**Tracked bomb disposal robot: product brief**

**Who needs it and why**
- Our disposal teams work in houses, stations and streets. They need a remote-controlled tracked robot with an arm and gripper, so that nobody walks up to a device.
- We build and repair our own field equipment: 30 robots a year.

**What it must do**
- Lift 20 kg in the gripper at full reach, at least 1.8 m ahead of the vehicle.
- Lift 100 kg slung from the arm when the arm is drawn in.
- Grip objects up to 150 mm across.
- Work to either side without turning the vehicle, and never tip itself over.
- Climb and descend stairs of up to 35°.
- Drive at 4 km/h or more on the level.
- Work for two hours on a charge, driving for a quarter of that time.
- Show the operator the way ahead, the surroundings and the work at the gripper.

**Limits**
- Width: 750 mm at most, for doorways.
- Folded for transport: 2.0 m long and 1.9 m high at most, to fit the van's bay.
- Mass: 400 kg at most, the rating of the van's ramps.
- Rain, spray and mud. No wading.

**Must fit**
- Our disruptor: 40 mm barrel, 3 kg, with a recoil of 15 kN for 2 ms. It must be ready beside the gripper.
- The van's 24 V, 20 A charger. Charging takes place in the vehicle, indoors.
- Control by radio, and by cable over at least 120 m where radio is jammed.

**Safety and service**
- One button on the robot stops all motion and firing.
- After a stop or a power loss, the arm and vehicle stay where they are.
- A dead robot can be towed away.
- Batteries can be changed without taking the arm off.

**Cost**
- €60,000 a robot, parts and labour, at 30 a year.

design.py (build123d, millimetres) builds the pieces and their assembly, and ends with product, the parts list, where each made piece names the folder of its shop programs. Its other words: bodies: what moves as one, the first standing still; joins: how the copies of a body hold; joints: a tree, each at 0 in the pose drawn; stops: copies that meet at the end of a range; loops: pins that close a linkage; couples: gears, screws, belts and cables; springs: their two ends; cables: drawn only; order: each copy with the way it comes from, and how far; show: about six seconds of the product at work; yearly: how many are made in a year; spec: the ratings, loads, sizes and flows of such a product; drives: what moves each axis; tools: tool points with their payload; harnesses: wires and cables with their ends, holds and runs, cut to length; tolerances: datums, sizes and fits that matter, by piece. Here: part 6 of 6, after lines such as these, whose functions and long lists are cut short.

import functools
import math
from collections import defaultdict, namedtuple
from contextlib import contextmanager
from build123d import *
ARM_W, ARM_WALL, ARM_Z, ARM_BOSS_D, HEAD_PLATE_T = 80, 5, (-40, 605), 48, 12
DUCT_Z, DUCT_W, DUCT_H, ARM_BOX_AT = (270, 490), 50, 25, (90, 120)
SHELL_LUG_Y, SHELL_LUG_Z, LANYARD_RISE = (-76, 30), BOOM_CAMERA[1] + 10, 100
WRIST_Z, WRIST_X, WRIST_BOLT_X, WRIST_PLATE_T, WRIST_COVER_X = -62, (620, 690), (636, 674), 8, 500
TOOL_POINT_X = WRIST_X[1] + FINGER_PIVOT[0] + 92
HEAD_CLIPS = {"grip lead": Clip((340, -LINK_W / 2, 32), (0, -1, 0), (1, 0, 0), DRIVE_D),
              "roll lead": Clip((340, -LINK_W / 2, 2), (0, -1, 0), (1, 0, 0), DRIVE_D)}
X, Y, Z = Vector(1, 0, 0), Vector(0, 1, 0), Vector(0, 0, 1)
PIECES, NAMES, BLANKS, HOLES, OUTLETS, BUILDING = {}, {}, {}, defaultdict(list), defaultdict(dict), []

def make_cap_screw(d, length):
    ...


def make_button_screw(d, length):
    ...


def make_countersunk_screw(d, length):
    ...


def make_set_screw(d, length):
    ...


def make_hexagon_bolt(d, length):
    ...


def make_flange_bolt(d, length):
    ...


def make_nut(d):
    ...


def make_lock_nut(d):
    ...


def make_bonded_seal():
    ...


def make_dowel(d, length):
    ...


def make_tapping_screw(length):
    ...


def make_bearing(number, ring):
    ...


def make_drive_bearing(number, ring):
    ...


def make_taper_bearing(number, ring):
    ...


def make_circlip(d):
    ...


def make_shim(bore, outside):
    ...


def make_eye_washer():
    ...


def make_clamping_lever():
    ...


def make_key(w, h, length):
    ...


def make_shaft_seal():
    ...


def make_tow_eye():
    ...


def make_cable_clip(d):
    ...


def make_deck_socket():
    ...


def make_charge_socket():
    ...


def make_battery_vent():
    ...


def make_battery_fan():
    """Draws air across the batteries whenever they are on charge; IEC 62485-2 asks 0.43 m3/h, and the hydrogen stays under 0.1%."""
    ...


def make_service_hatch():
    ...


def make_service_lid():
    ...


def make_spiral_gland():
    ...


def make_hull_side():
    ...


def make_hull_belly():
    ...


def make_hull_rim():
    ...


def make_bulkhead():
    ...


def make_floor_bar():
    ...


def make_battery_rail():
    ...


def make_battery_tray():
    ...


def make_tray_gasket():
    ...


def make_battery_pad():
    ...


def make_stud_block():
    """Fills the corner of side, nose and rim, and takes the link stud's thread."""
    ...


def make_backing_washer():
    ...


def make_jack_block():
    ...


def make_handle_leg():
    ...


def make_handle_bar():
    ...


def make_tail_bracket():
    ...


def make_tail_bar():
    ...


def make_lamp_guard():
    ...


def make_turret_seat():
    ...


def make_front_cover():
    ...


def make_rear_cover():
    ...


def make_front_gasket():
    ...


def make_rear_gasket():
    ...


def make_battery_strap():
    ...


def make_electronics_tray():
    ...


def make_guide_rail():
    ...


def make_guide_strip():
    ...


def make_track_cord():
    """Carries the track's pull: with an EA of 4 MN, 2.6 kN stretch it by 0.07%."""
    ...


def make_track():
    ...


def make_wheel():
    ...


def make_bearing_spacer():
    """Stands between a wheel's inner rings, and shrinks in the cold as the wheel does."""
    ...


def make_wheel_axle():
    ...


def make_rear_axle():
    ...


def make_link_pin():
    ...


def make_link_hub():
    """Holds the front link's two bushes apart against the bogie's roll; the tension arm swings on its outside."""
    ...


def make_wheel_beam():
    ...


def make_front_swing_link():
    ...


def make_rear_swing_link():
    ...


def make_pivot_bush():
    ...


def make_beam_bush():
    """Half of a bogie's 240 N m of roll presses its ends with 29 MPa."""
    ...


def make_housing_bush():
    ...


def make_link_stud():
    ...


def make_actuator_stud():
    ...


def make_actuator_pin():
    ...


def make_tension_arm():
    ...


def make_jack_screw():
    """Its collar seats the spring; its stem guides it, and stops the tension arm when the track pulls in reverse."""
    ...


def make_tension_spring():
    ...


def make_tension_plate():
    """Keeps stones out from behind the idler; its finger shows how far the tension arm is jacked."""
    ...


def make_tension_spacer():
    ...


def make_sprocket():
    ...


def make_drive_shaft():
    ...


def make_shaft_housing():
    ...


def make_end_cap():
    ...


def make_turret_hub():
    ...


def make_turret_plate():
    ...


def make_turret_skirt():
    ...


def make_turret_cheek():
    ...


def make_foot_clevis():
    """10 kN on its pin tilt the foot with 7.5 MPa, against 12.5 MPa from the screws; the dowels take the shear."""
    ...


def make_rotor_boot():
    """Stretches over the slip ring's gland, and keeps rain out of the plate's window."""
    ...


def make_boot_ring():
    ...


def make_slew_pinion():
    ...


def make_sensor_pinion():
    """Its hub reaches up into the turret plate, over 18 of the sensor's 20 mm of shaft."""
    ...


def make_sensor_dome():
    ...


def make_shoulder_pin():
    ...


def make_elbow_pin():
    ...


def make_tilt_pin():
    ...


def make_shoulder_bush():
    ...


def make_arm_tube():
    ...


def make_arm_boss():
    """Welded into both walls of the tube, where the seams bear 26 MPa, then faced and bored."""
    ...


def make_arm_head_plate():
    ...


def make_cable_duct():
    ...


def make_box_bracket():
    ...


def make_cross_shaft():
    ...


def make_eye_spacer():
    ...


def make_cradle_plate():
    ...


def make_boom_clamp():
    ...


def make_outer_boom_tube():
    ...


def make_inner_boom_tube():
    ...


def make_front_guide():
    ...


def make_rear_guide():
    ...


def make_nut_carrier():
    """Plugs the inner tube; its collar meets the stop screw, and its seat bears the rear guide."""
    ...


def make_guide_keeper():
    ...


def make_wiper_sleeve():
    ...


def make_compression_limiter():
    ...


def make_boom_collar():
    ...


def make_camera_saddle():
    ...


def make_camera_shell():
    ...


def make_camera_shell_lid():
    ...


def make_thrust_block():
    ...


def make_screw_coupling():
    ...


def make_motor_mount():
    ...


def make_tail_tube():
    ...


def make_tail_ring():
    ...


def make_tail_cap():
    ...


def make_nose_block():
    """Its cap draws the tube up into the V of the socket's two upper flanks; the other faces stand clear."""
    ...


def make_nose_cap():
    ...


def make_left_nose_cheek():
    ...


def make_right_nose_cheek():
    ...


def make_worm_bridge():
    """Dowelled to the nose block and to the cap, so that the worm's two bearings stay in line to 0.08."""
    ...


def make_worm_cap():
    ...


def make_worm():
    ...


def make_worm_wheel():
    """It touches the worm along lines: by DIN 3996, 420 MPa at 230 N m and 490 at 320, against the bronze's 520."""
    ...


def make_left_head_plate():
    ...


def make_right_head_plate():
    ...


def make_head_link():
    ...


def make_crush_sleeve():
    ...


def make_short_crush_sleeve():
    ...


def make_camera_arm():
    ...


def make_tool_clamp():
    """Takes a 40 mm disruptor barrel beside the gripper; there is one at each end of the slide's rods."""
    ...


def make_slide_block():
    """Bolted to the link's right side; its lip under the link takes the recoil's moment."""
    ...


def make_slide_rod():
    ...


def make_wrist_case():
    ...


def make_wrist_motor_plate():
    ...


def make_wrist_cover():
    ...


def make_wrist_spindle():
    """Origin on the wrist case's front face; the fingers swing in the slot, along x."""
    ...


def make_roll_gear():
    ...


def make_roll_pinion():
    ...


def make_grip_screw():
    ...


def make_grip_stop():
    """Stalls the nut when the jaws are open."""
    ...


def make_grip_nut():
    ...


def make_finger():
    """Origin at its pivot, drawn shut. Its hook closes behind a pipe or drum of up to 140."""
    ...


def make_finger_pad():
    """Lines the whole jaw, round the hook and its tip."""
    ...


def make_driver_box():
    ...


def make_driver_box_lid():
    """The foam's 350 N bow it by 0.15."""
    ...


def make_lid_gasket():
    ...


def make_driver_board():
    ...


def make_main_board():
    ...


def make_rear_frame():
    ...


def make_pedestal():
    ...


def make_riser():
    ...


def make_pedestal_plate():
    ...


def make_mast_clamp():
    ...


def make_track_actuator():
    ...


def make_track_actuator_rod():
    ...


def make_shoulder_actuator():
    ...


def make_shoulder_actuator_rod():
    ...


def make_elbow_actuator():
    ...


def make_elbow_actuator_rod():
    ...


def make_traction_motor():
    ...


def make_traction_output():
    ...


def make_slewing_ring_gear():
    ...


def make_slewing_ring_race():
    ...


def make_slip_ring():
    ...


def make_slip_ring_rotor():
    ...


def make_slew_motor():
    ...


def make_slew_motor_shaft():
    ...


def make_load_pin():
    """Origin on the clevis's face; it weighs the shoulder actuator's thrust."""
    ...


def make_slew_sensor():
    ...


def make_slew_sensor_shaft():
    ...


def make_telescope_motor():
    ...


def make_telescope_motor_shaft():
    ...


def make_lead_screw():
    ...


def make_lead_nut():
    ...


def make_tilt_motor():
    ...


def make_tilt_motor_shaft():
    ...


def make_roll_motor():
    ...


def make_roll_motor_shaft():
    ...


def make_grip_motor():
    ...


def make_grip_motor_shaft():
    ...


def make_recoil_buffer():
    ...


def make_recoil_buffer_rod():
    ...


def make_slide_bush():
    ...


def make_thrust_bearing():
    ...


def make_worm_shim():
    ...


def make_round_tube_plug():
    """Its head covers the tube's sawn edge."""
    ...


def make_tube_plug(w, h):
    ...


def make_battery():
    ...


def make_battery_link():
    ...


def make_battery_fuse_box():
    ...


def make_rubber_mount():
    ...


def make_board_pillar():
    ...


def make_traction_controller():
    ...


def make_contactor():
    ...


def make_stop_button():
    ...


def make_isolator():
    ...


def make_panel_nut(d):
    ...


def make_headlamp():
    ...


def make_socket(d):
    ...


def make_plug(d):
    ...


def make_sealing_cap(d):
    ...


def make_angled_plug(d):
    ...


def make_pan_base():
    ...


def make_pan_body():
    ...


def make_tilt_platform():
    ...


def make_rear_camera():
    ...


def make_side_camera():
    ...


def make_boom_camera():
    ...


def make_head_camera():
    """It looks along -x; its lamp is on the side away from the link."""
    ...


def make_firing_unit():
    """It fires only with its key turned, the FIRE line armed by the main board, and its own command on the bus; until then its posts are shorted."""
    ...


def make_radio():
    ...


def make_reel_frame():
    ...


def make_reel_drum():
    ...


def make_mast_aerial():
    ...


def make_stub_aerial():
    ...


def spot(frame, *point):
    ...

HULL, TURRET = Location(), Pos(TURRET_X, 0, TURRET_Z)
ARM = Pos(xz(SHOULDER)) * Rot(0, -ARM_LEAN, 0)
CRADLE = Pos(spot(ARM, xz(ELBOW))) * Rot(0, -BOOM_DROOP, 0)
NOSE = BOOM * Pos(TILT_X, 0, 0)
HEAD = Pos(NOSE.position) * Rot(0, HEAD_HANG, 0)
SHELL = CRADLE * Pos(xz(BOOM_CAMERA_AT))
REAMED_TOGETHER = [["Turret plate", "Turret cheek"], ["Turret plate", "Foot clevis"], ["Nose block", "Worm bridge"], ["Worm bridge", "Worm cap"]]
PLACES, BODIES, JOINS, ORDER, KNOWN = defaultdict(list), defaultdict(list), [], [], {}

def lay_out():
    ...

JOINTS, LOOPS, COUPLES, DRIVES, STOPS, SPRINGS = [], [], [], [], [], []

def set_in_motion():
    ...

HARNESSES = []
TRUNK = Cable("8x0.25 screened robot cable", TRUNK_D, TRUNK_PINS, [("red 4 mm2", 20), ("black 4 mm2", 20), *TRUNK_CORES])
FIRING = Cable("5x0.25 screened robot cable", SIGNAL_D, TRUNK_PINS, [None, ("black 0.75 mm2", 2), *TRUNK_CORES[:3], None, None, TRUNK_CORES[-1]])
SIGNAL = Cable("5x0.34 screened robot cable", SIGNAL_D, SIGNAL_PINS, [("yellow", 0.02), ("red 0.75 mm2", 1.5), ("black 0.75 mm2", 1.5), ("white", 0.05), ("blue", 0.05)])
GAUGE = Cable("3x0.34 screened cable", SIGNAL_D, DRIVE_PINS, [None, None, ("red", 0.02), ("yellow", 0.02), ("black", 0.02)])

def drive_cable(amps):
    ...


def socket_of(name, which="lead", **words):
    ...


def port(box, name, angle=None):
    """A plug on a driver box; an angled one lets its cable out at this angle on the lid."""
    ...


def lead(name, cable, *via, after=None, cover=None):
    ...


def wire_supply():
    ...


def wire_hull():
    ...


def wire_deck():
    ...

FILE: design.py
def wire_arm():
    turret, arm, cradle, nose, head = (functools.partial(spot, frame) for frame in (TURRET, ARM, CRADLE, NOSE, HEAD))
    lead("Slip ring lead", TRUNK, socket_of("Slip ring rotor-1"), 160, turret(45, -4, 82), port("turret", "in", 74))
    lead("Load pin lead", GAUGE, port("turret", "B", 35), 145, turret(55, 72, 40), KNOWN["load pin lead"], 165, turret(-70, 76, 50), socket_of("Load pin-1"))
    lead("Shoulder lead", drive_cable(12), port("turret", "A", 170), 175, turret(70, -125, 35), KNOWN["shoulder lead"], 285,
         turret(-110, -170, 30), turret(-195, -160, 80), socket_of("Shoulder actuator-1"))
    lead("Slew lead", drive_cable(10), port("turret", "C", -20), 145, turret(110, 110, 35), KNOWN["slew lead"], 225, turret(-10, 120, 70), socket_of("Slew motor-1"))
    lead("Slew sensor lead", SIGNAL, port("turret", "aux"), 310, turret(150, -50, 120), turret(90, -94, 40), KNOWN["sensor lead"], 80, socket_of("Slew sensor-1"))
    lead("Shoulder loop", TRUNK, port("turret", "out", -20), 475, turret(150, 170, 130), turret(50, 190, 260), port("arm", "in"))
    for name, s, start, between in (("left", -1, (port("arm", "A", 180), 355, arm(115, 25, 20), arm(90, -25, 90)), 215),
                                    ("right", 1, (port("arm", "C", -35), 200, arm(55, 60, 225)), 98)):
        lead(f"{name} elbow lead", drive_cable(10), *start, KNOWN[f"{name} elbow low"], between, KNOWN[f"{name} elbow high"], 395 + 20 * s,
             arm(-70, s * 70, 570), arm(-125, s * 90, 660), socket_of(f"Elbow actuator-{(s + 3) // 2}"))
    duct = ARM_W / 2 + 10
    lead("Telescope lead", drive_cable(10), port("arm", "B"), 510, arm(90, 115, 170), arm(duct, -8, DUCT_Z[0]), KNOWN["telescope duct"], 390,
         cradle(70, 0, -60), KNOWN["telescope lead"], 480, cradle(450, -12, -6), cradle(560, -40, 5), cradle(590, -30, 45), socket_of("Telescope motor-1"))
    lead("Boom camera lead", SIGNAL, port("arm", "aux"), 475, arm(63, 110, 165), arm(duct, 10, DUCT_Z[0]), KNOWN["camera duct"], 585,
         arm(45, 20, 640), cradle(-55, 48, 50), cradle(-55, 20, 165), cradle(-100, -36, 210), socket_of("Boom camera-1"))
    lead("Boom loop", TRUNK, port("arm", "out", -35), 215, KNOWN["trunk low"], 141, KNOWN["trunk high"], 620, cradle(-130, 55, -260), cradle(-270, 55, -150),
         KNOWN["boom trunk"], 850, cradle(-190, 75, 160), cradle(-85, 160, 200), cradle(-145, 235, 175), cradle(-255, 130, 165),
         KNOWN["nose trunk"], 155, nose(188, -75, 96), port("nose", "in", 205), cover="spiral")
    lead("Tilt lead", drive_cable(11), port("nose", "A", 180), 145, nose(205, -95, 45), socket_of("Tilt motor-1"))
    for name, socket, angle, amps, *bow in (("grip", "B", 36, 4, 525, nose(-5, -135, -95)), ("roll", "C", 18, 3, 505, nose(-40, -120, -85))):
        lead(f"{name} lead", drive_cable(amps), port("nose", socket, angle), *bow, KNOWN[f"{name} lead"], 228,
             head(415, -38, HEAD_CLIPS[f"{name} lead"].at[2] - 50), socket_of(f"{name.title()} motor-1"))
    lead("Head camera lead", SIGNAL, port("nose", "aux"), 520, nose(20, -200, 20), head(70, -185, -230), socket_of("Head camera-1"))
    lead("Firing lead", FIRING, port("nose", "out", 10), 450, nose(-35, -115, 0), head(130, -80, 60), socket_of("Firing unit-1"))


def lanyard():
    """The boom camera's carrying cord, knotted behind its two lugs."""
    left, right = SHELL_LUG_Y
    way = (left, 0), ((left + right) / 2, LANYARD_RISE), (right, 0)
    return {"d": 5, "finish": "black rubber", "through": [["boom", spot(SHELL, 0, y, SHELL_LUG_Z + rise), Y] for y, rise in way]}


def wire_up():
    wire_supply()
    wire_hull()
    wire_deck()
    wire_arm()


if __name__ == "__main__":
    lay_out()
    set_in_motion()
    wire_up()
    assembly = Compound(children=[
        PLACES["Hull belly"][0] * make_hull_belly(),  # Hull belly-1
        *[place * make_hull_side() for place in PLACES["Hull side"]],  # Hull side
        *[place * make_bulkhead() for place in PLACES["Bulkhead"]],  # Bulkhead
        *[place * make_floor_bar() for place in PLACES["Floor bar"]],  # Floor bar
        *[place * make_battery_rail() for place in PLACES["Battery rail"]],  # Battery rail
        *[place * make_lamp_guard() for place in PLACES["Lamp guard"]],  # Lamp guard
        *[place * make_stud_block() for place in PLACES["Stud block"]],  # Stud block
        PLACES["Hull rim"][0] * make_hull_rim(),  # Hull rim-1
        *[place * make_jack_block() for place in PLACES["Jack block"]],  # Jack block
        *[place * make_handle_leg() for place in PLACES["Handle leg"]],  # Handle leg
        *[place * make_tail_bracket() for place in PLACES["Tail bracket"]],  # Tail bracket
        PLACES["Tail bar"][0] * make_tail_bar(),  # Tail bar-1
        *[place * make_headlamp() for place in PLACES["Headlamp"]],  # Headlamp
        *[place * make_cap_screw(6, 16) for place in PLACES["Cap screw M6x16"]],  # Cap screw M6x16
        *[place * make_tow_eye() for place in PLACES["Tow eye"]],  # Tow eye
        *[place * make_nut(10) for place in PLACES["Nut M10"]],  # Nut M10
        *[place * make_link_stud() for place in PLACES["Link stud"]],  # Link stud
        *[place * make_actuator_stud() for place in PLACES["Actuator stud"]],  # Actuator stud
        *[place * make_spiral_gland() for place in PLACES["Spiral gland"]],  # Spiral gland
        PLACES["Battery vent"][0] * make_battery_vent(),  # Battery vent-1
        *[place * make_panel_nut(50) for place in PLACES["Panel nut M50"]],  # Panel nut M50
        *[place * make_backing_washer() for place in PLACES["Backing washer"]],  # Backing washer
        *[place * make_nut(16) for place in PLACES["Nut M16"]],  # Nut M16

        PLACES["Battery fan"][0] * make_battery_fan(),  # Battery fan-1
        *[place * make_rubber_mount() for place in PLACES["Rubber mount"]],  # Rubber mount
        PLACES["Electronics tray"][0] * make_electronics_tray(),  # Electronics tray-1
        PLACES["Traction controller"][0] * make_traction_controller(),  # Traction controller-1
        *[place * make_button_screw(5, 10) for place in PLACES["Button screw M5x10"]],  # Button screw M5x10
        PLACES["Contactor"][0] * make_contactor(),  # Contactor-1
        *[place * make_board_pillar() for place in PLACES["Board pillar"]],  # Board pillar
        PLACES["Main board"][0] * make_main_board(),  # Main board-1
        *[place * make_cap_screw(3, 6) for place in PLACES["Cap screw M3x6"]],  # Cap screw M3x6
        *[place * make_driver_box() for place in PLACES["Driver box"]],  # Driver box
        *[place * make_driver_board() for place in PLACES["Driver board"]],  # Driver board
        *[place * make_socket(12) for place in PLACES["Socket M12"]],  # Socket M12
        *[place * make_socket(17) for place in PLACES["Socket M17"]],  # Socket M17
        *[place * make_lid_gasket() for place in PLACES["Lid gasket"]],  # Lid gasket
        *[place * make_driver_box_lid() for place in PLACES["Driver box lid"]],  # Driver box lid
        *[place * make_button_screw(4, 12) for place in PLACES["Button screw M4x12"]],  # Button screw M4x12
        *[place * make_sealing_cap(12) for place in PLACES["Sealing cap M12"]],  # Sealing cap M12
        PLACES["Sealing cap M17"][0] * make_sealing_cap(17),  # Sealing cap M17-1
        *[place * make_button_screw(6, 12) for place in PLACES["Button screw M6x12"]],  # Button screw M6x12
        *[place * make_battery_pad() for place in PLACES["Battery pad"]],  # Battery pad
        PLACES["Battery strap"][0] * make_battery_strap(),  # Battery strap-1
        *[place * make_cable_clip(7) for place in PLACES["Cable clip 7"]],  # Cable clip 7
        *[place * make_cable_clip(12) for place in PLACES["Cable clip 12"]],  # Cable clip 12
        PLACES["Cable clip 5"][0] * make_cable_clip(5),  # Cable clip 5-1
        PLACES["Tray gasket"][0] * make_tray_gasket(),  # Tray gasket-1
        PLACES["Battery tray"][0] * make_battery_tray(),  # Battery tray-1
        *[place * make_battery() for place in PLACES["Battery"]],  # Battery
        PLACES["Battery fuse box"][0] * make_battery_fuse_box(),  # Battery fuse box-1
        *[place * make_button_screw(8, 16) for place in PLACES["Button screw M8x16"]],  # Button screw M8x16
        PLACES["Battery link"][0] * make_battery_link(),  # Battery link-1
        *[place * make_button_screw(6, 25) for place in PLACES["Button screw M6x25"]],  # Button screw M6x25
        *[place * make_shaft_housing() for place in PLACES["Shaft housing"]],  # Shaft housing
        *[place * make_drive_bearing("6206", "outer") for place in PLACES["Drive bearing 6206 outer ring"]],  # Drive bearing 6206 outer ring
        *[place * make_drive_bearing("6206", "inner") for place in PLACES["Drive bearing 6206 inner ring"]],  # Drive bearing 6206 inner ring
        *[place * make_shaft_seal() for place in PLACES["Shaft seal"]],  # Shaft seal
        *[place * make_drive_shaft() for place in PLACES["Drive shaft"]],  # Drive shaft
        *[place * make_circlip(30) for place in PLACES["Circlip 30"]],  # Circlip 30
        *[place * make_key(8, 7, 40) for place in PLACES["Key 8x7x40"]],  # Key 8x7x40
        *[place * make_traction_motor() for place in PLACES["Traction motor"]],  # Traction motor
        *[place * make_traction_output() for place in PLACES["Traction output"]],  # Traction output
        *[place * make_button_screw(8, 35) for place in PLACES["Button screw M8x35"]],  # Button screw M8x35
        PLACES["Isolator"][0] * make_isolator(),  # Isolator-1
        PLACES["Panel nut M24"][0] * make_panel_nut(24),  # Panel nut M24-1
        PLACES["Stop button"][0] * make_stop_button(),  # Stop button-1
        PLACES["Panel nut M22"][0] * make_panel_nut(22),  # Panel nut M22-1
        *[place * make_wheel_beam() for place in PLACES["Wheel beam"]],  # Wheel beam
        *[place * make_beam_bush() for place in PLACES["Beam bush"]],  # Beam bush
        *[place * make_wheel_axle() for place in PLACES["Wheel axle"]],  # Wheel axle
        *[place * make_actuator_pin() for place in PLACES["Actuator pin"]],  # Actuator pin
        *[place * make_front_swing_link() for place in PLACES["Front swing link"]],  # Front swing link
        *[place * make_link_pin() for place in PLACES["Link pin"]],  # Link pin
        *[place * make_link_hub() for place in PLACES["Link hub"]],  # Link hub
        *[place * make_pivot_bush() for place in PLACES["Pivot bush"]],  # Pivot bush
        *[place * make_circlip(40) for place in PLACES["Circlip 40"]],  # Circlip 40
        *[place * make_rear_swing_link() for place in PLACES["Rear swing link"]],  # Rear swing link
        *[place * make_rear_axle() for place in PLACES["Rear axle"]],  # Rear axle
        *[place * make_housing_bush() for place in PLACES["Housing bush"]],  # Housing bush
        *[place * make_shim(80, 96) for place in PLACES["Shim 80x96"]],  # Shim 80x96
        *[place * make_circlip(80) for place in PLACES["Circlip 80"]],  # Circlip 80
        *[place * make_jack_screw() for place in PLACES["Jack screw"]],  # Jack screw
        *[place * make_tension_spring() for place in PLACES["Tension spring"]],  # Tension spring
        *[place * make_tension_arm() for place in PLACES["Tension arm"]],  # Tension arm
        *[place * make_end_cap() for place in PLACES["End cap"]],  # End cap
        *[place * make_flange_bolt(10, 20) for place in PLACES["Flange bolt M10x20"]],  # Flange bolt M10x20
        *[place * make_track_actuator() for place in PLACES["Track actuator"]],  # Track actuator
        *[place * make_track_actuator_rod() for place in PLACES["Track actuator rod"]],  # Track actuator rod
        *[place * make_flange_bolt(10, 16) for place in PLACES["Flange bolt M10x16"]],  # Flange bolt M10x16
        *[place * make_tension_spacer() for place in PLACES["Tension spacer"]],  # Tension spacer
        *[place * make_tension_plate() for place in PLACES["Tension plate"]],  # Tension plate
        *[place * make_cap_screw(8, 100) for place in PLACES["Cap screw M8x100"]],  # Cap screw M8x100
        *[place * make_wheel() for place in PLACES["Wheel"]],  # Wheel
        *[place * make_bearing("6004", "outer") for place in PLACES["Bearing 6004 outer ring"]],  # Bearing 6004 outer ring
        *[place * make_bearing("6004", "inner") for place in PLACES["Bearing 6004 inner ring"]],  # Bearing 6004 inner ring
        *[place * make_bearing_spacer() for place in PLACES["Bearing spacer"]],  # Bearing spacer
        *[place * make_flange_bolt(12, 20) for place in PLACES["Flange bolt M12x20"]],  # Flange bolt M12x20
        *[place * make_guide_rail() for place in PLACES["Guide rail"]],  # Guide rail
        *[place * make_guide_strip() for place in PLACES["Guide strip"]],  # Guide strip
        *[place * make_countersunk_screw(5, 20) for place in PLACES["Countersunk screw M5x20"]],  # Countersunk screw M5x20
        *[place * make_lock_nut(5) for place in PLACES["Lock nut M5"]],  # Lock nut M5
        *[place * make_sprocket() for place in PLACES["Sprocket"]],  # Sprocket
        *[place * make_track_cord() for place in PLACES["Track cord"]],  # Track cord
        *[place * make_track() for place in PLACES["Track"]],  # Track
        PLACES["Turret seat"][0] * make_turret_seat(),  # Turret seat-1
        PLACES["Slip ring"][0] * make_slip_ring(),  # Slip ring-1
        PLACES["Slip ring rotor"][0] * make_slip_ring_rotor(),  # Slip ring rotor-1
        *[place * make_button_screw(5, 12) for place in PLACES["Button screw M5x12"]],  # Button screw M5x12
        PLACES["Slewing ring gear"][0] * make_slewing_ring_gear(),  # Slewing ring gear-1
        PLACES["Slewing ring race"][0] * make_slewing_ring_race(),  # Slewing ring race-1
        *[place * make_dowel(8, 24) for place in PLACES["Dowel 8x24"]],  # Dowel 8x24
        *[place * make_cap_screw(10, 30) for place in PLACES["Cap screw M10x30"]],  # Cap screw M10x30
        *[place * make_cap_screw(8, 25) for place in PLACES["Cap screw M8x25"]],  # Cap screw M8x25
        PLACES["Front gasket"][0] * make_front_gasket(),  # Front gasket-1
        PLACES["Front cover"][0] * make_front_cover(),  # Front cover-1
        *[place * make_bonded_seal() for place in PLACES["Bonded seal M6"]],  # Bonded seal M6
        *[place * make_button_screw(6, 20) for place in PLACES["Button screw M6x20"]],  # Button screw M6x20
        PLACES["Rear gasket"][0] * make_rear_gasket(),  # Rear gasket-1
        PLACES["Rear cover"][0] * make_rear_cover(),  # Rear cover-1
        PLACES["Rear frame"][0] * make_rear_frame(),  # Rear frame-1
        PLACES["Riser"][0] * make_riser(),  # Riser-1
        *[place * make_pedestal_plate() for place in PLACES["Pedestal plate"]],  # Pedestal plate
        PLACES["Pedestal"][0] * make_pedestal(),  # Pedestal-1
        *[place * make_deck_socket() for place in PLACES["Deck socket"]],  # Deck socket
        PLACES["Charge socket"][0] * make_charge_socket(),  # Charge socket-1
        *[place * make_service_hatch() for place in PLACES["Service hatch"]],  # Service hatch
        *[place * make_service_lid() for place in PLACES["Service lid"]],  # Service lid
        PLACES["Reel frame"][0] * make_reel_frame(),  # Reel frame-1
        PLACES["Reel drum"][0] * make_reel_drum(),  # Reel drum-1
        PLACES["Radio"][0] * make_radio(),  # Radio-1
        *[place * make_pan_base() for place in PLACES["Pan base"]],  # Pan base
        *[place * make_pan_body() for place in PLACES["Pan body"]],  # Pan body
        *[place * make_tilt_platform() for place in PLACES["Tilt platform"]],  # Tilt platform
        PLACES["Rear camera"][0] * make_rear_camera(),  # Rear camera-1
        PLACES["Side camera"][0] * make_side_camera(),  # Side camera-1
        *[place * make_mast_clamp() for place in PLACES["Mast clamp"]],  # Mast clamp
        PLACES["Stub aerial"][0] * make_stub_aerial(),  # Stub aerial-1
        *[place * make_set_screw(8, 12) for place in PLACES["Set screw M8x12"]],  # Set screw M8x12
        *[place * make_round_tube_plug() for place in PLACES["Round tube plug"]],  # Round tube plug
        PLACES["Mast aerial"][0] * make_mast_aerial(),  # Mast aerial-1
        *[place * make_handle_bar() for place in PLACES["Handle bar"]],  # Handle bar
        *[place * make_button_screw(8, 20) for place in PLACES["Button screw M8x20"]],  # Button screw M8x20
        PLACES["Turret hub"][0] * make_turret_hub(),  # Turret hub-1
        PLACES["Turret plate"][0] * make_turret_plate(),  # Turret plate-1
        PLACES["Foot clevis"][0] * make_foot_clevis(),  # Foot clevis-1
        *[place * make_dowel(8, 36) for place in PLACES["Dowel 8x36"]],  # Dowel 8x36
        *[place * make_cap_screw(10, 40) for place in PLACES["Cap screw M10x40"]],  # Cap screw M10x40
        PLACES["Slew motor"][0] * make_slew_motor(),  # Slew motor-1
        PLACES["Slew motor shaft"][0] * make_slew_motor_shaft(),  # Slew motor shaft-1
        PLACES["Slew sensor"][0] * make_slew_sensor(),  # Slew sensor-1
        PLACES["Slew sensor shaft"][0] * make_slew_sensor_shaft(),  # Slew sensor shaft-1
        *[place * make_cap_screw(4, 25) for place in PLACES["Cap screw M4x25"]],  # Cap screw M4x25
        PLACES["Sensor dome"][0] * make_sensor_dome(),  # Sensor dome-1
        *[place * make_tapping_screw(32) for place in PLACES["Tapping screw 4.2x32"]],  # Tapping screw 4.2x32
        *[place * make_turret_cheek() for place in PLACES["Turret cheek"]],  # Turret cheek
        PLACES["Slew pinion"][0] * make_slew_pinion(),  # Slew pinion-1
        *[place * make_set_screw(6, 10) for place in PLACES["Set screw M6x10"]],  # Set screw M6x10
        PLACES["Sensor pinion"][0] * make_sensor_pinion(),  # Sensor pinion-1
        PLACES["Turret skirt"][0] * make_turret_skirt(),  # Turret skirt-1
        *[place * make_dowel(8, 70) for place in PLACES["Dowel 8x70"]],  # Dowel 8x70
        *[place * make_cap_screw(10, 70) for place in PLACES["Cap screw M10x70"]],  # Cap screw M10x70
        PLACES["Rotor boot"][0] * make_rotor_boot(),  # Rotor boot-1
        PLACES["Boot ring"][0] * make_boot_ring(),  # Boot ring-1
        *[place * make_cable_clip(5.5) for place in PLACES["Cable clip 5.5"]],  # Cable clip 5.5
        PLACES["Arm tube"][0] * make_arm_tube(),  # Arm tube-1
        PLACES["Arm boss"][0] * make_arm_boss(),  # Arm boss-1
        *[place * make_arm_head_plate() for place in PLACES["Arm head plate"]],  # Arm head plate
        PLACES["Cable duct"][0] * make_cable_duct(),  # Cable duct-1
        PLACES["Box bracket"][0] * make_box_bracket(),  # Box bracket-1
        *[place * make_shoulder_bush() for place in PLACES["Shoulder bush"]],  # Shoulder bush
        *[place * make_tube_plug(80, 80) for place in PLACES["Tube plug 80x80"]],  # Tube plug 80x80
        *[place * make_cable_clip(11) for place in PLACES["Cable clip 11"]],  # Cable clip 11
        PLACES["Shoulder pin"][0] * make_shoulder_pin(),  # Shoulder pin-1
        PLACES["Shoulder actuator"][0] * make_shoulder_actuator(),  # Shoulder actuator-1
        PLACES["Shoulder actuator rod"][0] * make_shoulder_actuator_rod(),  # Shoulder actuator rod-1
        PLACES["Load pin"][0] * make_load_pin(),  # Load pin-1
        PLACES["Button screw M6x16"][0] * make_button_screw(6, 16),  # Button screw M6x16-1
        *[place * make_circlip(25) for place in PLACES["Circlip 25"]],  # Circlip 25
        *[place * make_eye_spacer() for place in PLACES["Eye spacer"]],  # Eye spacer
        *[place * make_cross_shaft() for place in PLACES["Cross shaft"]],  # Cross shaft
        PLACES["Outer boom tube"][0] * make_outer_boom_tube(),  # Outer boom tube-1
        PLACES["Inner boom tube"][0] * make_inner_boom_tube(),  # Inner boom tube-1
        PLACES["Nut carrier"][0] * make_nut_carrier(),  # Nut carrier-1
        *[place * make_countersunk_screw(6, 16) for place in PLACES["Countersunk screw M6x16"]],  # Countersunk screw M6x16
        PLACES["Rear guide"][0] * make_rear_guide(),  # Rear guide-1
        PLACES["Guide keeper"][0] * make_guide_keeper(),  # Guide keeper-1
        PLACES["Lead nut"][0] * make_lead_nut(),  # Lead nut-1
        PLACES["Lead screw"][0] * make_lead_screw(),  # Lead screw-1
        *[place * make_button_screw(5, 20) for place in PLACES["Button screw M5x20"]],  # Button screw M5x20
        PLACES["Front guide"][0] * make_front_guide(),  # Front guide-1
        *[place * make_boom_collar() for place in PLACES["Boom collar"]],  # Boom collar
        PLACES["Wiper sleeve"][0] * make_wiper_sleeve(),  # Wiper sleeve-1
        *[place * make_compression_limiter() for place in PLACES["Compression limiter"]],  # Compression limiter
        *[place * make_button_screw(6, 10) for place in PLACES["Button screw M6x10"]],  # Button screw M6x10
        *[place * make_boom_clamp() for place in PLACES["Boom clamp"]],  # Boom clamp
        *[place * make_clamping_lever() for place in PLACES["Clamping lever"]],  # Clamping lever
        PLACES["Tail ring"][0] * make_tail_ring(),  # Tail ring-1
        PLACES["Thrust block"][0] * make_thrust_block(),  # Thrust block-1
        *[place * make_bearing("6202", "outer") for place in PLACES["Bearing 6202 outer ring"]],  # Bearing 6202 outer ring
        *[place * make_bearing("6202", "inner") for place in PLACES["Bearing 6202 inner ring"]],  # Bearing 6202 inner ring
        PLACES["Screw coupling"][0] * make_screw_coupling(),  # Screw coupling-1
        PLACES["Dowel 5x30"][0] * make_dowel(5, 30),  # Dowel 5x30-1
        PLACES["Motor mount"][0] * make_motor_mount(),  # Motor mount-1
        PLACES["Telescope motor"][0] * make_telescope_motor(),  # Telescope motor-1
        PLACES["Telescope motor shaft"][0] * make_telescope_motor_shaft(),  # Telescope motor shaft-1
        *[place * make_cap_screw(5, 60) for place in PLACES["Cap screw M5x60"]],  # Cap screw M5x60
        PLACES["Tail tube"][0] * make_tail_tube(),  # Tail tube-1
        *[place * make_tapping_screw(13) for place in PLACES["Tapping screw 4.2x13"]],  # Tapping screw 4.2x13
        PLACES["Tail cap"][0] * make_tail_cap(),  # Tail cap-1
        *[place * make_button_screw(5, 8) for place in PLACES["Button screw M5x8"]],  # Button screw M5x8
        PLACES["Camera saddle"][0] * make_camera_saddle(),  # Camera saddle-1
        PLACES["Camera shell"][0] * make_camera_shell(),  # Camera shell-1
        PLACES["Boom camera"][0] * make_boom_camera(),  # Boom camera-1
        PLACES["Camera shell lid"][0] * make_camera_shell_lid(),  # Camera shell lid-1
        *[place * make_cradle_plate() for place in PLACES["Cradle plate"]],  # Cradle plate
        *[place * make_button_screw(8, 25) for place in PLACES["Button screw M8x25"]],  # Button screw M8x25
        *[place * make_set_screw(5, 10) for place in PLACES["Set screw M5x10"]],  # Set screw M5x10
        *[place * make_shim(25, 36) for place in PLACES["Shim 25x36"]],  # Shim 25x36
        PLACES["Elbow pin"][0] * make_elbow_pin(),  # Elbow pin-1
        *[place * make_elbow_actuator() for place in PLACES["Elbow actuator"]],  # Elbow actuator
        *[place * make_elbow_actuator_rod() for place in PLACES["Elbow actuator rod"]],  # Elbow actuator rod
        *[place * make_eye_washer() for place in PLACES["Eye washer"]],  # Eye washer
        PLACES["Nose block"][0] * make_nose_block(),  # Nose block-1
        PLACES["Taper bearing 32004 outer ring"][0] * make_taper_bearing("32004", "outer"),  # Taper bearing 32004 outer ring-1
        PLACES["Taper bearing 32004 inner ring"][0] * make_taper_bearing("32004", "inner"),  # Taper bearing 32004 inner ring-1
        PLACES["Worm"][0] * make_worm(),  # Worm-1
        PLACES["Worm bridge"][0] * make_worm_bridge(),  # Worm bridge-1
        *[place * make_dowel(6, 35) for place in PLACES["Dowel 6x35"]],  # Dowel 6x35
        *[place * make_button_screw(8, 40) for place in PLACES["Button screw M8x40"]],  # Button screw M8x40
        PLACES["Worm cap"][0] * make_worm_cap(),  # Worm cap-1
        PLACES["Worm shim"][0] * make_worm_shim(),  # Worm shim-1
        PLACES["Taper bearing 30202 outer ring"][0] * make_taper_bearing("30202", "outer"),  # Taper bearing 30202 outer ring-1
        PLACES["Taper bearing 30202 inner ring"][0] * make_taper_bearing("30202", "inner"),  # Taper bearing 30202 inner ring-1
        *[place * make_dowel(6, 28) for place in PLACES["Dowel 6x28"]],  # Dowel 6x28
        PLACES["Tilt motor"][0] * make_tilt_motor(),  # Tilt motor-1
        PLACES["Tilt motor shaft"][0] * make_tilt_motor_shaft(),  # Tilt motor shaft-1
        *[place * make_cap_screw(5, 16) for place in PLACES["Cap screw M5x16"]],  # Cap screw M5x16
        PLACES["Left nose cheek"][0] * make_left_nose_cheek(),  # Left nose cheek-1
        *[place * make_countersunk_screw(8, 25) for place in PLACES["Countersunk screw M8x25"]],  # Countersunk screw M8x25
        PLACES["Right nose cheek"][0] * make_right_nose_cheek(),  # Right nose cheek-1
        PLACES["Nose cap"][0] * make_nose_cap(),  # Nose cap-1
        PLACES["Head link"][0] * make_head_link(),  # Head link-1
        *[place * make_tube_plug(50, 70) for place in PLACES["Tube plug 50x70"]],  # Tube plug 50x70
        PLACES["Worm wheel"][0] * make_worm_wheel(),  # Worm wheel-1
        PLACES["Left head plate"][0] * make_left_head_plate(),  # Left head plate-1
        PLACES["Right head plate"][0] * make_right_head_plate(),  # Right head plate-1
        *[place * make_hexagon_bolt(10, 90) for place in PLACES["Hexagon bolt M10x90"]],  # Hexagon bolt M10x90
        *[place * make_lock_nut(10) for place in PLACES["Lock nut M10"]],  # Lock nut M10
        PLACES["Camera arm"][0] * make_camera_arm(),  # Camera arm-1
        PLACES["Head camera"][0] * make_head_camera(),  # Head camera-1
        *[place * make_button_screw(5, 16) for place in PLACES["Button screw M5x16"]],  # Button screw M5x16
        *[place * make_cap_screw(6, 65) for place in PLACES["Cap screw M6x65"]],  # Cap screw M6x65
        *[place * make_lock_nut(6) for place in PLACES["Lock nut M6"]],  # Lock nut M6
        PLACES["Firing unit"][0] * make_firing_unit(),  # Firing unit-1
        PLACES["Slide block"][0] * make_slide_block(),  # Slide block-1
        *[place * make_slide_bush() for place in PLACES["Slide bush"]],  # Slide bush
        PLACES["Recoil buffer"][0] * make_recoil_buffer(),  # Recoil buffer-1
        PLACES["Recoil buffer rod"][0] * make_recoil_buffer_rod(),  # Recoil buffer rod-1
        PLACES["Panel nut M25"][0] * make_panel_nut(25),  # Panel nut M25-1
        *[place * make_slide_rod() for place in PLACES["Slide rod"]],  # Slide rod
        *[place * make_tool_clamp() for place in PLACES["Tool clamp"]],  # Tool clamp
        *[place * make_cap_screw(8, 30) for place in PLACES["Cap screw M8x30"]],  # Cap screw M8x30
        *[place * make_short_crush_sleeve() for place in PLACES["Short crush sleeve"]],  # Short crush sleeve
        *[place * make_cap_screw(8, 65) for place in PLACES["Cap screw M8x65"]],  # Cap screw M8x65
        PLACES["Wrist case"][0] * make_wrist_case(),  # Wrist case-1
        *[place * make_bearing("6005", "outer") for place in PLACES["Bearing 6005 outer ring"]],  # Bearing 6005 outer ring
        *[place * make_bearing("6005", "inner") for place in PLACES["Bearing 6005 inner ring"]],  # Bearing 6005 inner ring
        PLACES["Wrist spindle"][0] * make_wrist_spindle(),  # Wrist spindle-1
        PLACES["Key 5x5x12"][0] * make_key(5, 5, 12),  # Key 5x5x12-1
        PLACES["Roll gear"][0] * make_roll_gear(),  # Roll gear-1
        PLACES["Thrust bearing"][0] * make_thrust_bearing(),  # Thrust bearing-1
        PLACES["Grip nut"][0] * make_grip_nut(),  # Grip nut-1
        PLACES["Grip screw"][0] * make_grip_screw(),  # Grip screw-1
        PLACES["Grip stop"][0] * make_grip_stop(),  # Grip stop-1
        PLACES["Wrist motor plate"][0] * make_wrist_motor_plate(),  # Wrist motor plate-1
        PLACES["Grip motor"][0] * make_grip_motor(),  # Grip motor-1
        PLACES["Grip motor shaft"][0] * make_grip_motor_shaft(),  # Grip motor shaft-1
        PLACES["Roll motor"][0] * make_roll_motor(),  # Roll motor-1
        PLACES["Roll motor shaft"][0] * make_roll_motor_shaft(),  # Roll motor shaft-1
        *[place * make_cap_screw(4, 16) for place in PLACES["Cap screw M4x16"]],  # Cap screw M4x16
        PLACES["Roll pinion"][0] * make_roll_pinion(),  # Roll pinion-1
        PLACES["Set screw M6x6"][0] * make_set_screw(6, 6),  # Set screw M6x6-1
        PLACES["Wrist cover"][0] * make_wrist_cover(),  # Wrist cover-1
        *[place * make_cap_screw(4, 20) for place in PLACES["Cap screw M4x20"]],  # Cap screw M4x20
        *[place * make_crush_sleeve() for place in PLACES["Crush sleeve"]],  # Crush sleeve
        *[place * make_cap_screw(8, 80) for place in PLACES["Cap screw M8x80"]],  # Cap screw M8x80
        *[place * make_finger() for place in PLACES["Finger"]],  # Finger
        *[place * make_finger_pad() for place in PLACES["Finger pad"]],  # Finger pad
        PLACES["Tilt pin"][0] * make_tilt_pin(),  # Tilt pin-1
        *[place * make_plug(17) for place in PLACES["Plug M17"]],  # Plug M17
        *[place * make_plug(12) for place in PLACES["Plug M12"]],  # Plug M12
        *[place * make_angled_plug(17) for place in PLACES["Angled plug M17"]],  # Angled plug M17
        *[place * make_angled_plug(12) for place in PLACES["Angled plug M12"]],  # Angled plug M12
    ])

product = {
    "name": "Tracked bomb disposal robot",
    "yearly": 30,
    "pieces": PIECES, "bodies": BODIES, "joins": JOINS, "order": ORDER,
    "joints": JOINTS, "loops": LOOPS, "couples": COUPLES, "stops": STOPS, "springs": SPRINGS, "drives": DRIVES,
    "harnesses": HARNESSES, "cables": [lanyard()],
    "tolerances": {"together": REAMED_TOGETHER},
    "tools": [{"on": "Wrist spindle-1", "at": spot(HEAD, TOOL_POINT_X, 0, WRIST_Z), "payload_kg": 20}],
    "spec": {"grams": 340000, "volts": 24, "size": [None, 680, None],
             "loads": [{"on": "Nose block-1", "newtons": 1000, "way": [0, 0, -1]}]},  # 100 kg slung on the closed boom
    "show": [
        {"move": {"left track": 300, "right track": 300, "reel": 400, "shoulder": -20, "elbow": -10, "head tilt": 40, "grip screw": -1750,
                  "rear pan": 25, "side pan": -40, "side tilt": -15}, "seconds": 1.5},
        {"move": {"turret": 30, "shoulder": 24, "elbow": 12, "telescope": 400, "head tilt": 52, "wrist": 90, "side pan": 25, "rear tilt": -15}, "seconds": 2},
        {"move": {"grip screw": 900}, "seconds": 0.7},
        {"move": {"turret": -20, "shoulder": -20, "elbow": 0, "telescope": 100, "head tilt": 20, "wrist": 0,
                  "left track": 0, "right track": 0, "reel": 0, "rear pan": -15}, "seconds": 2},
    ],
}
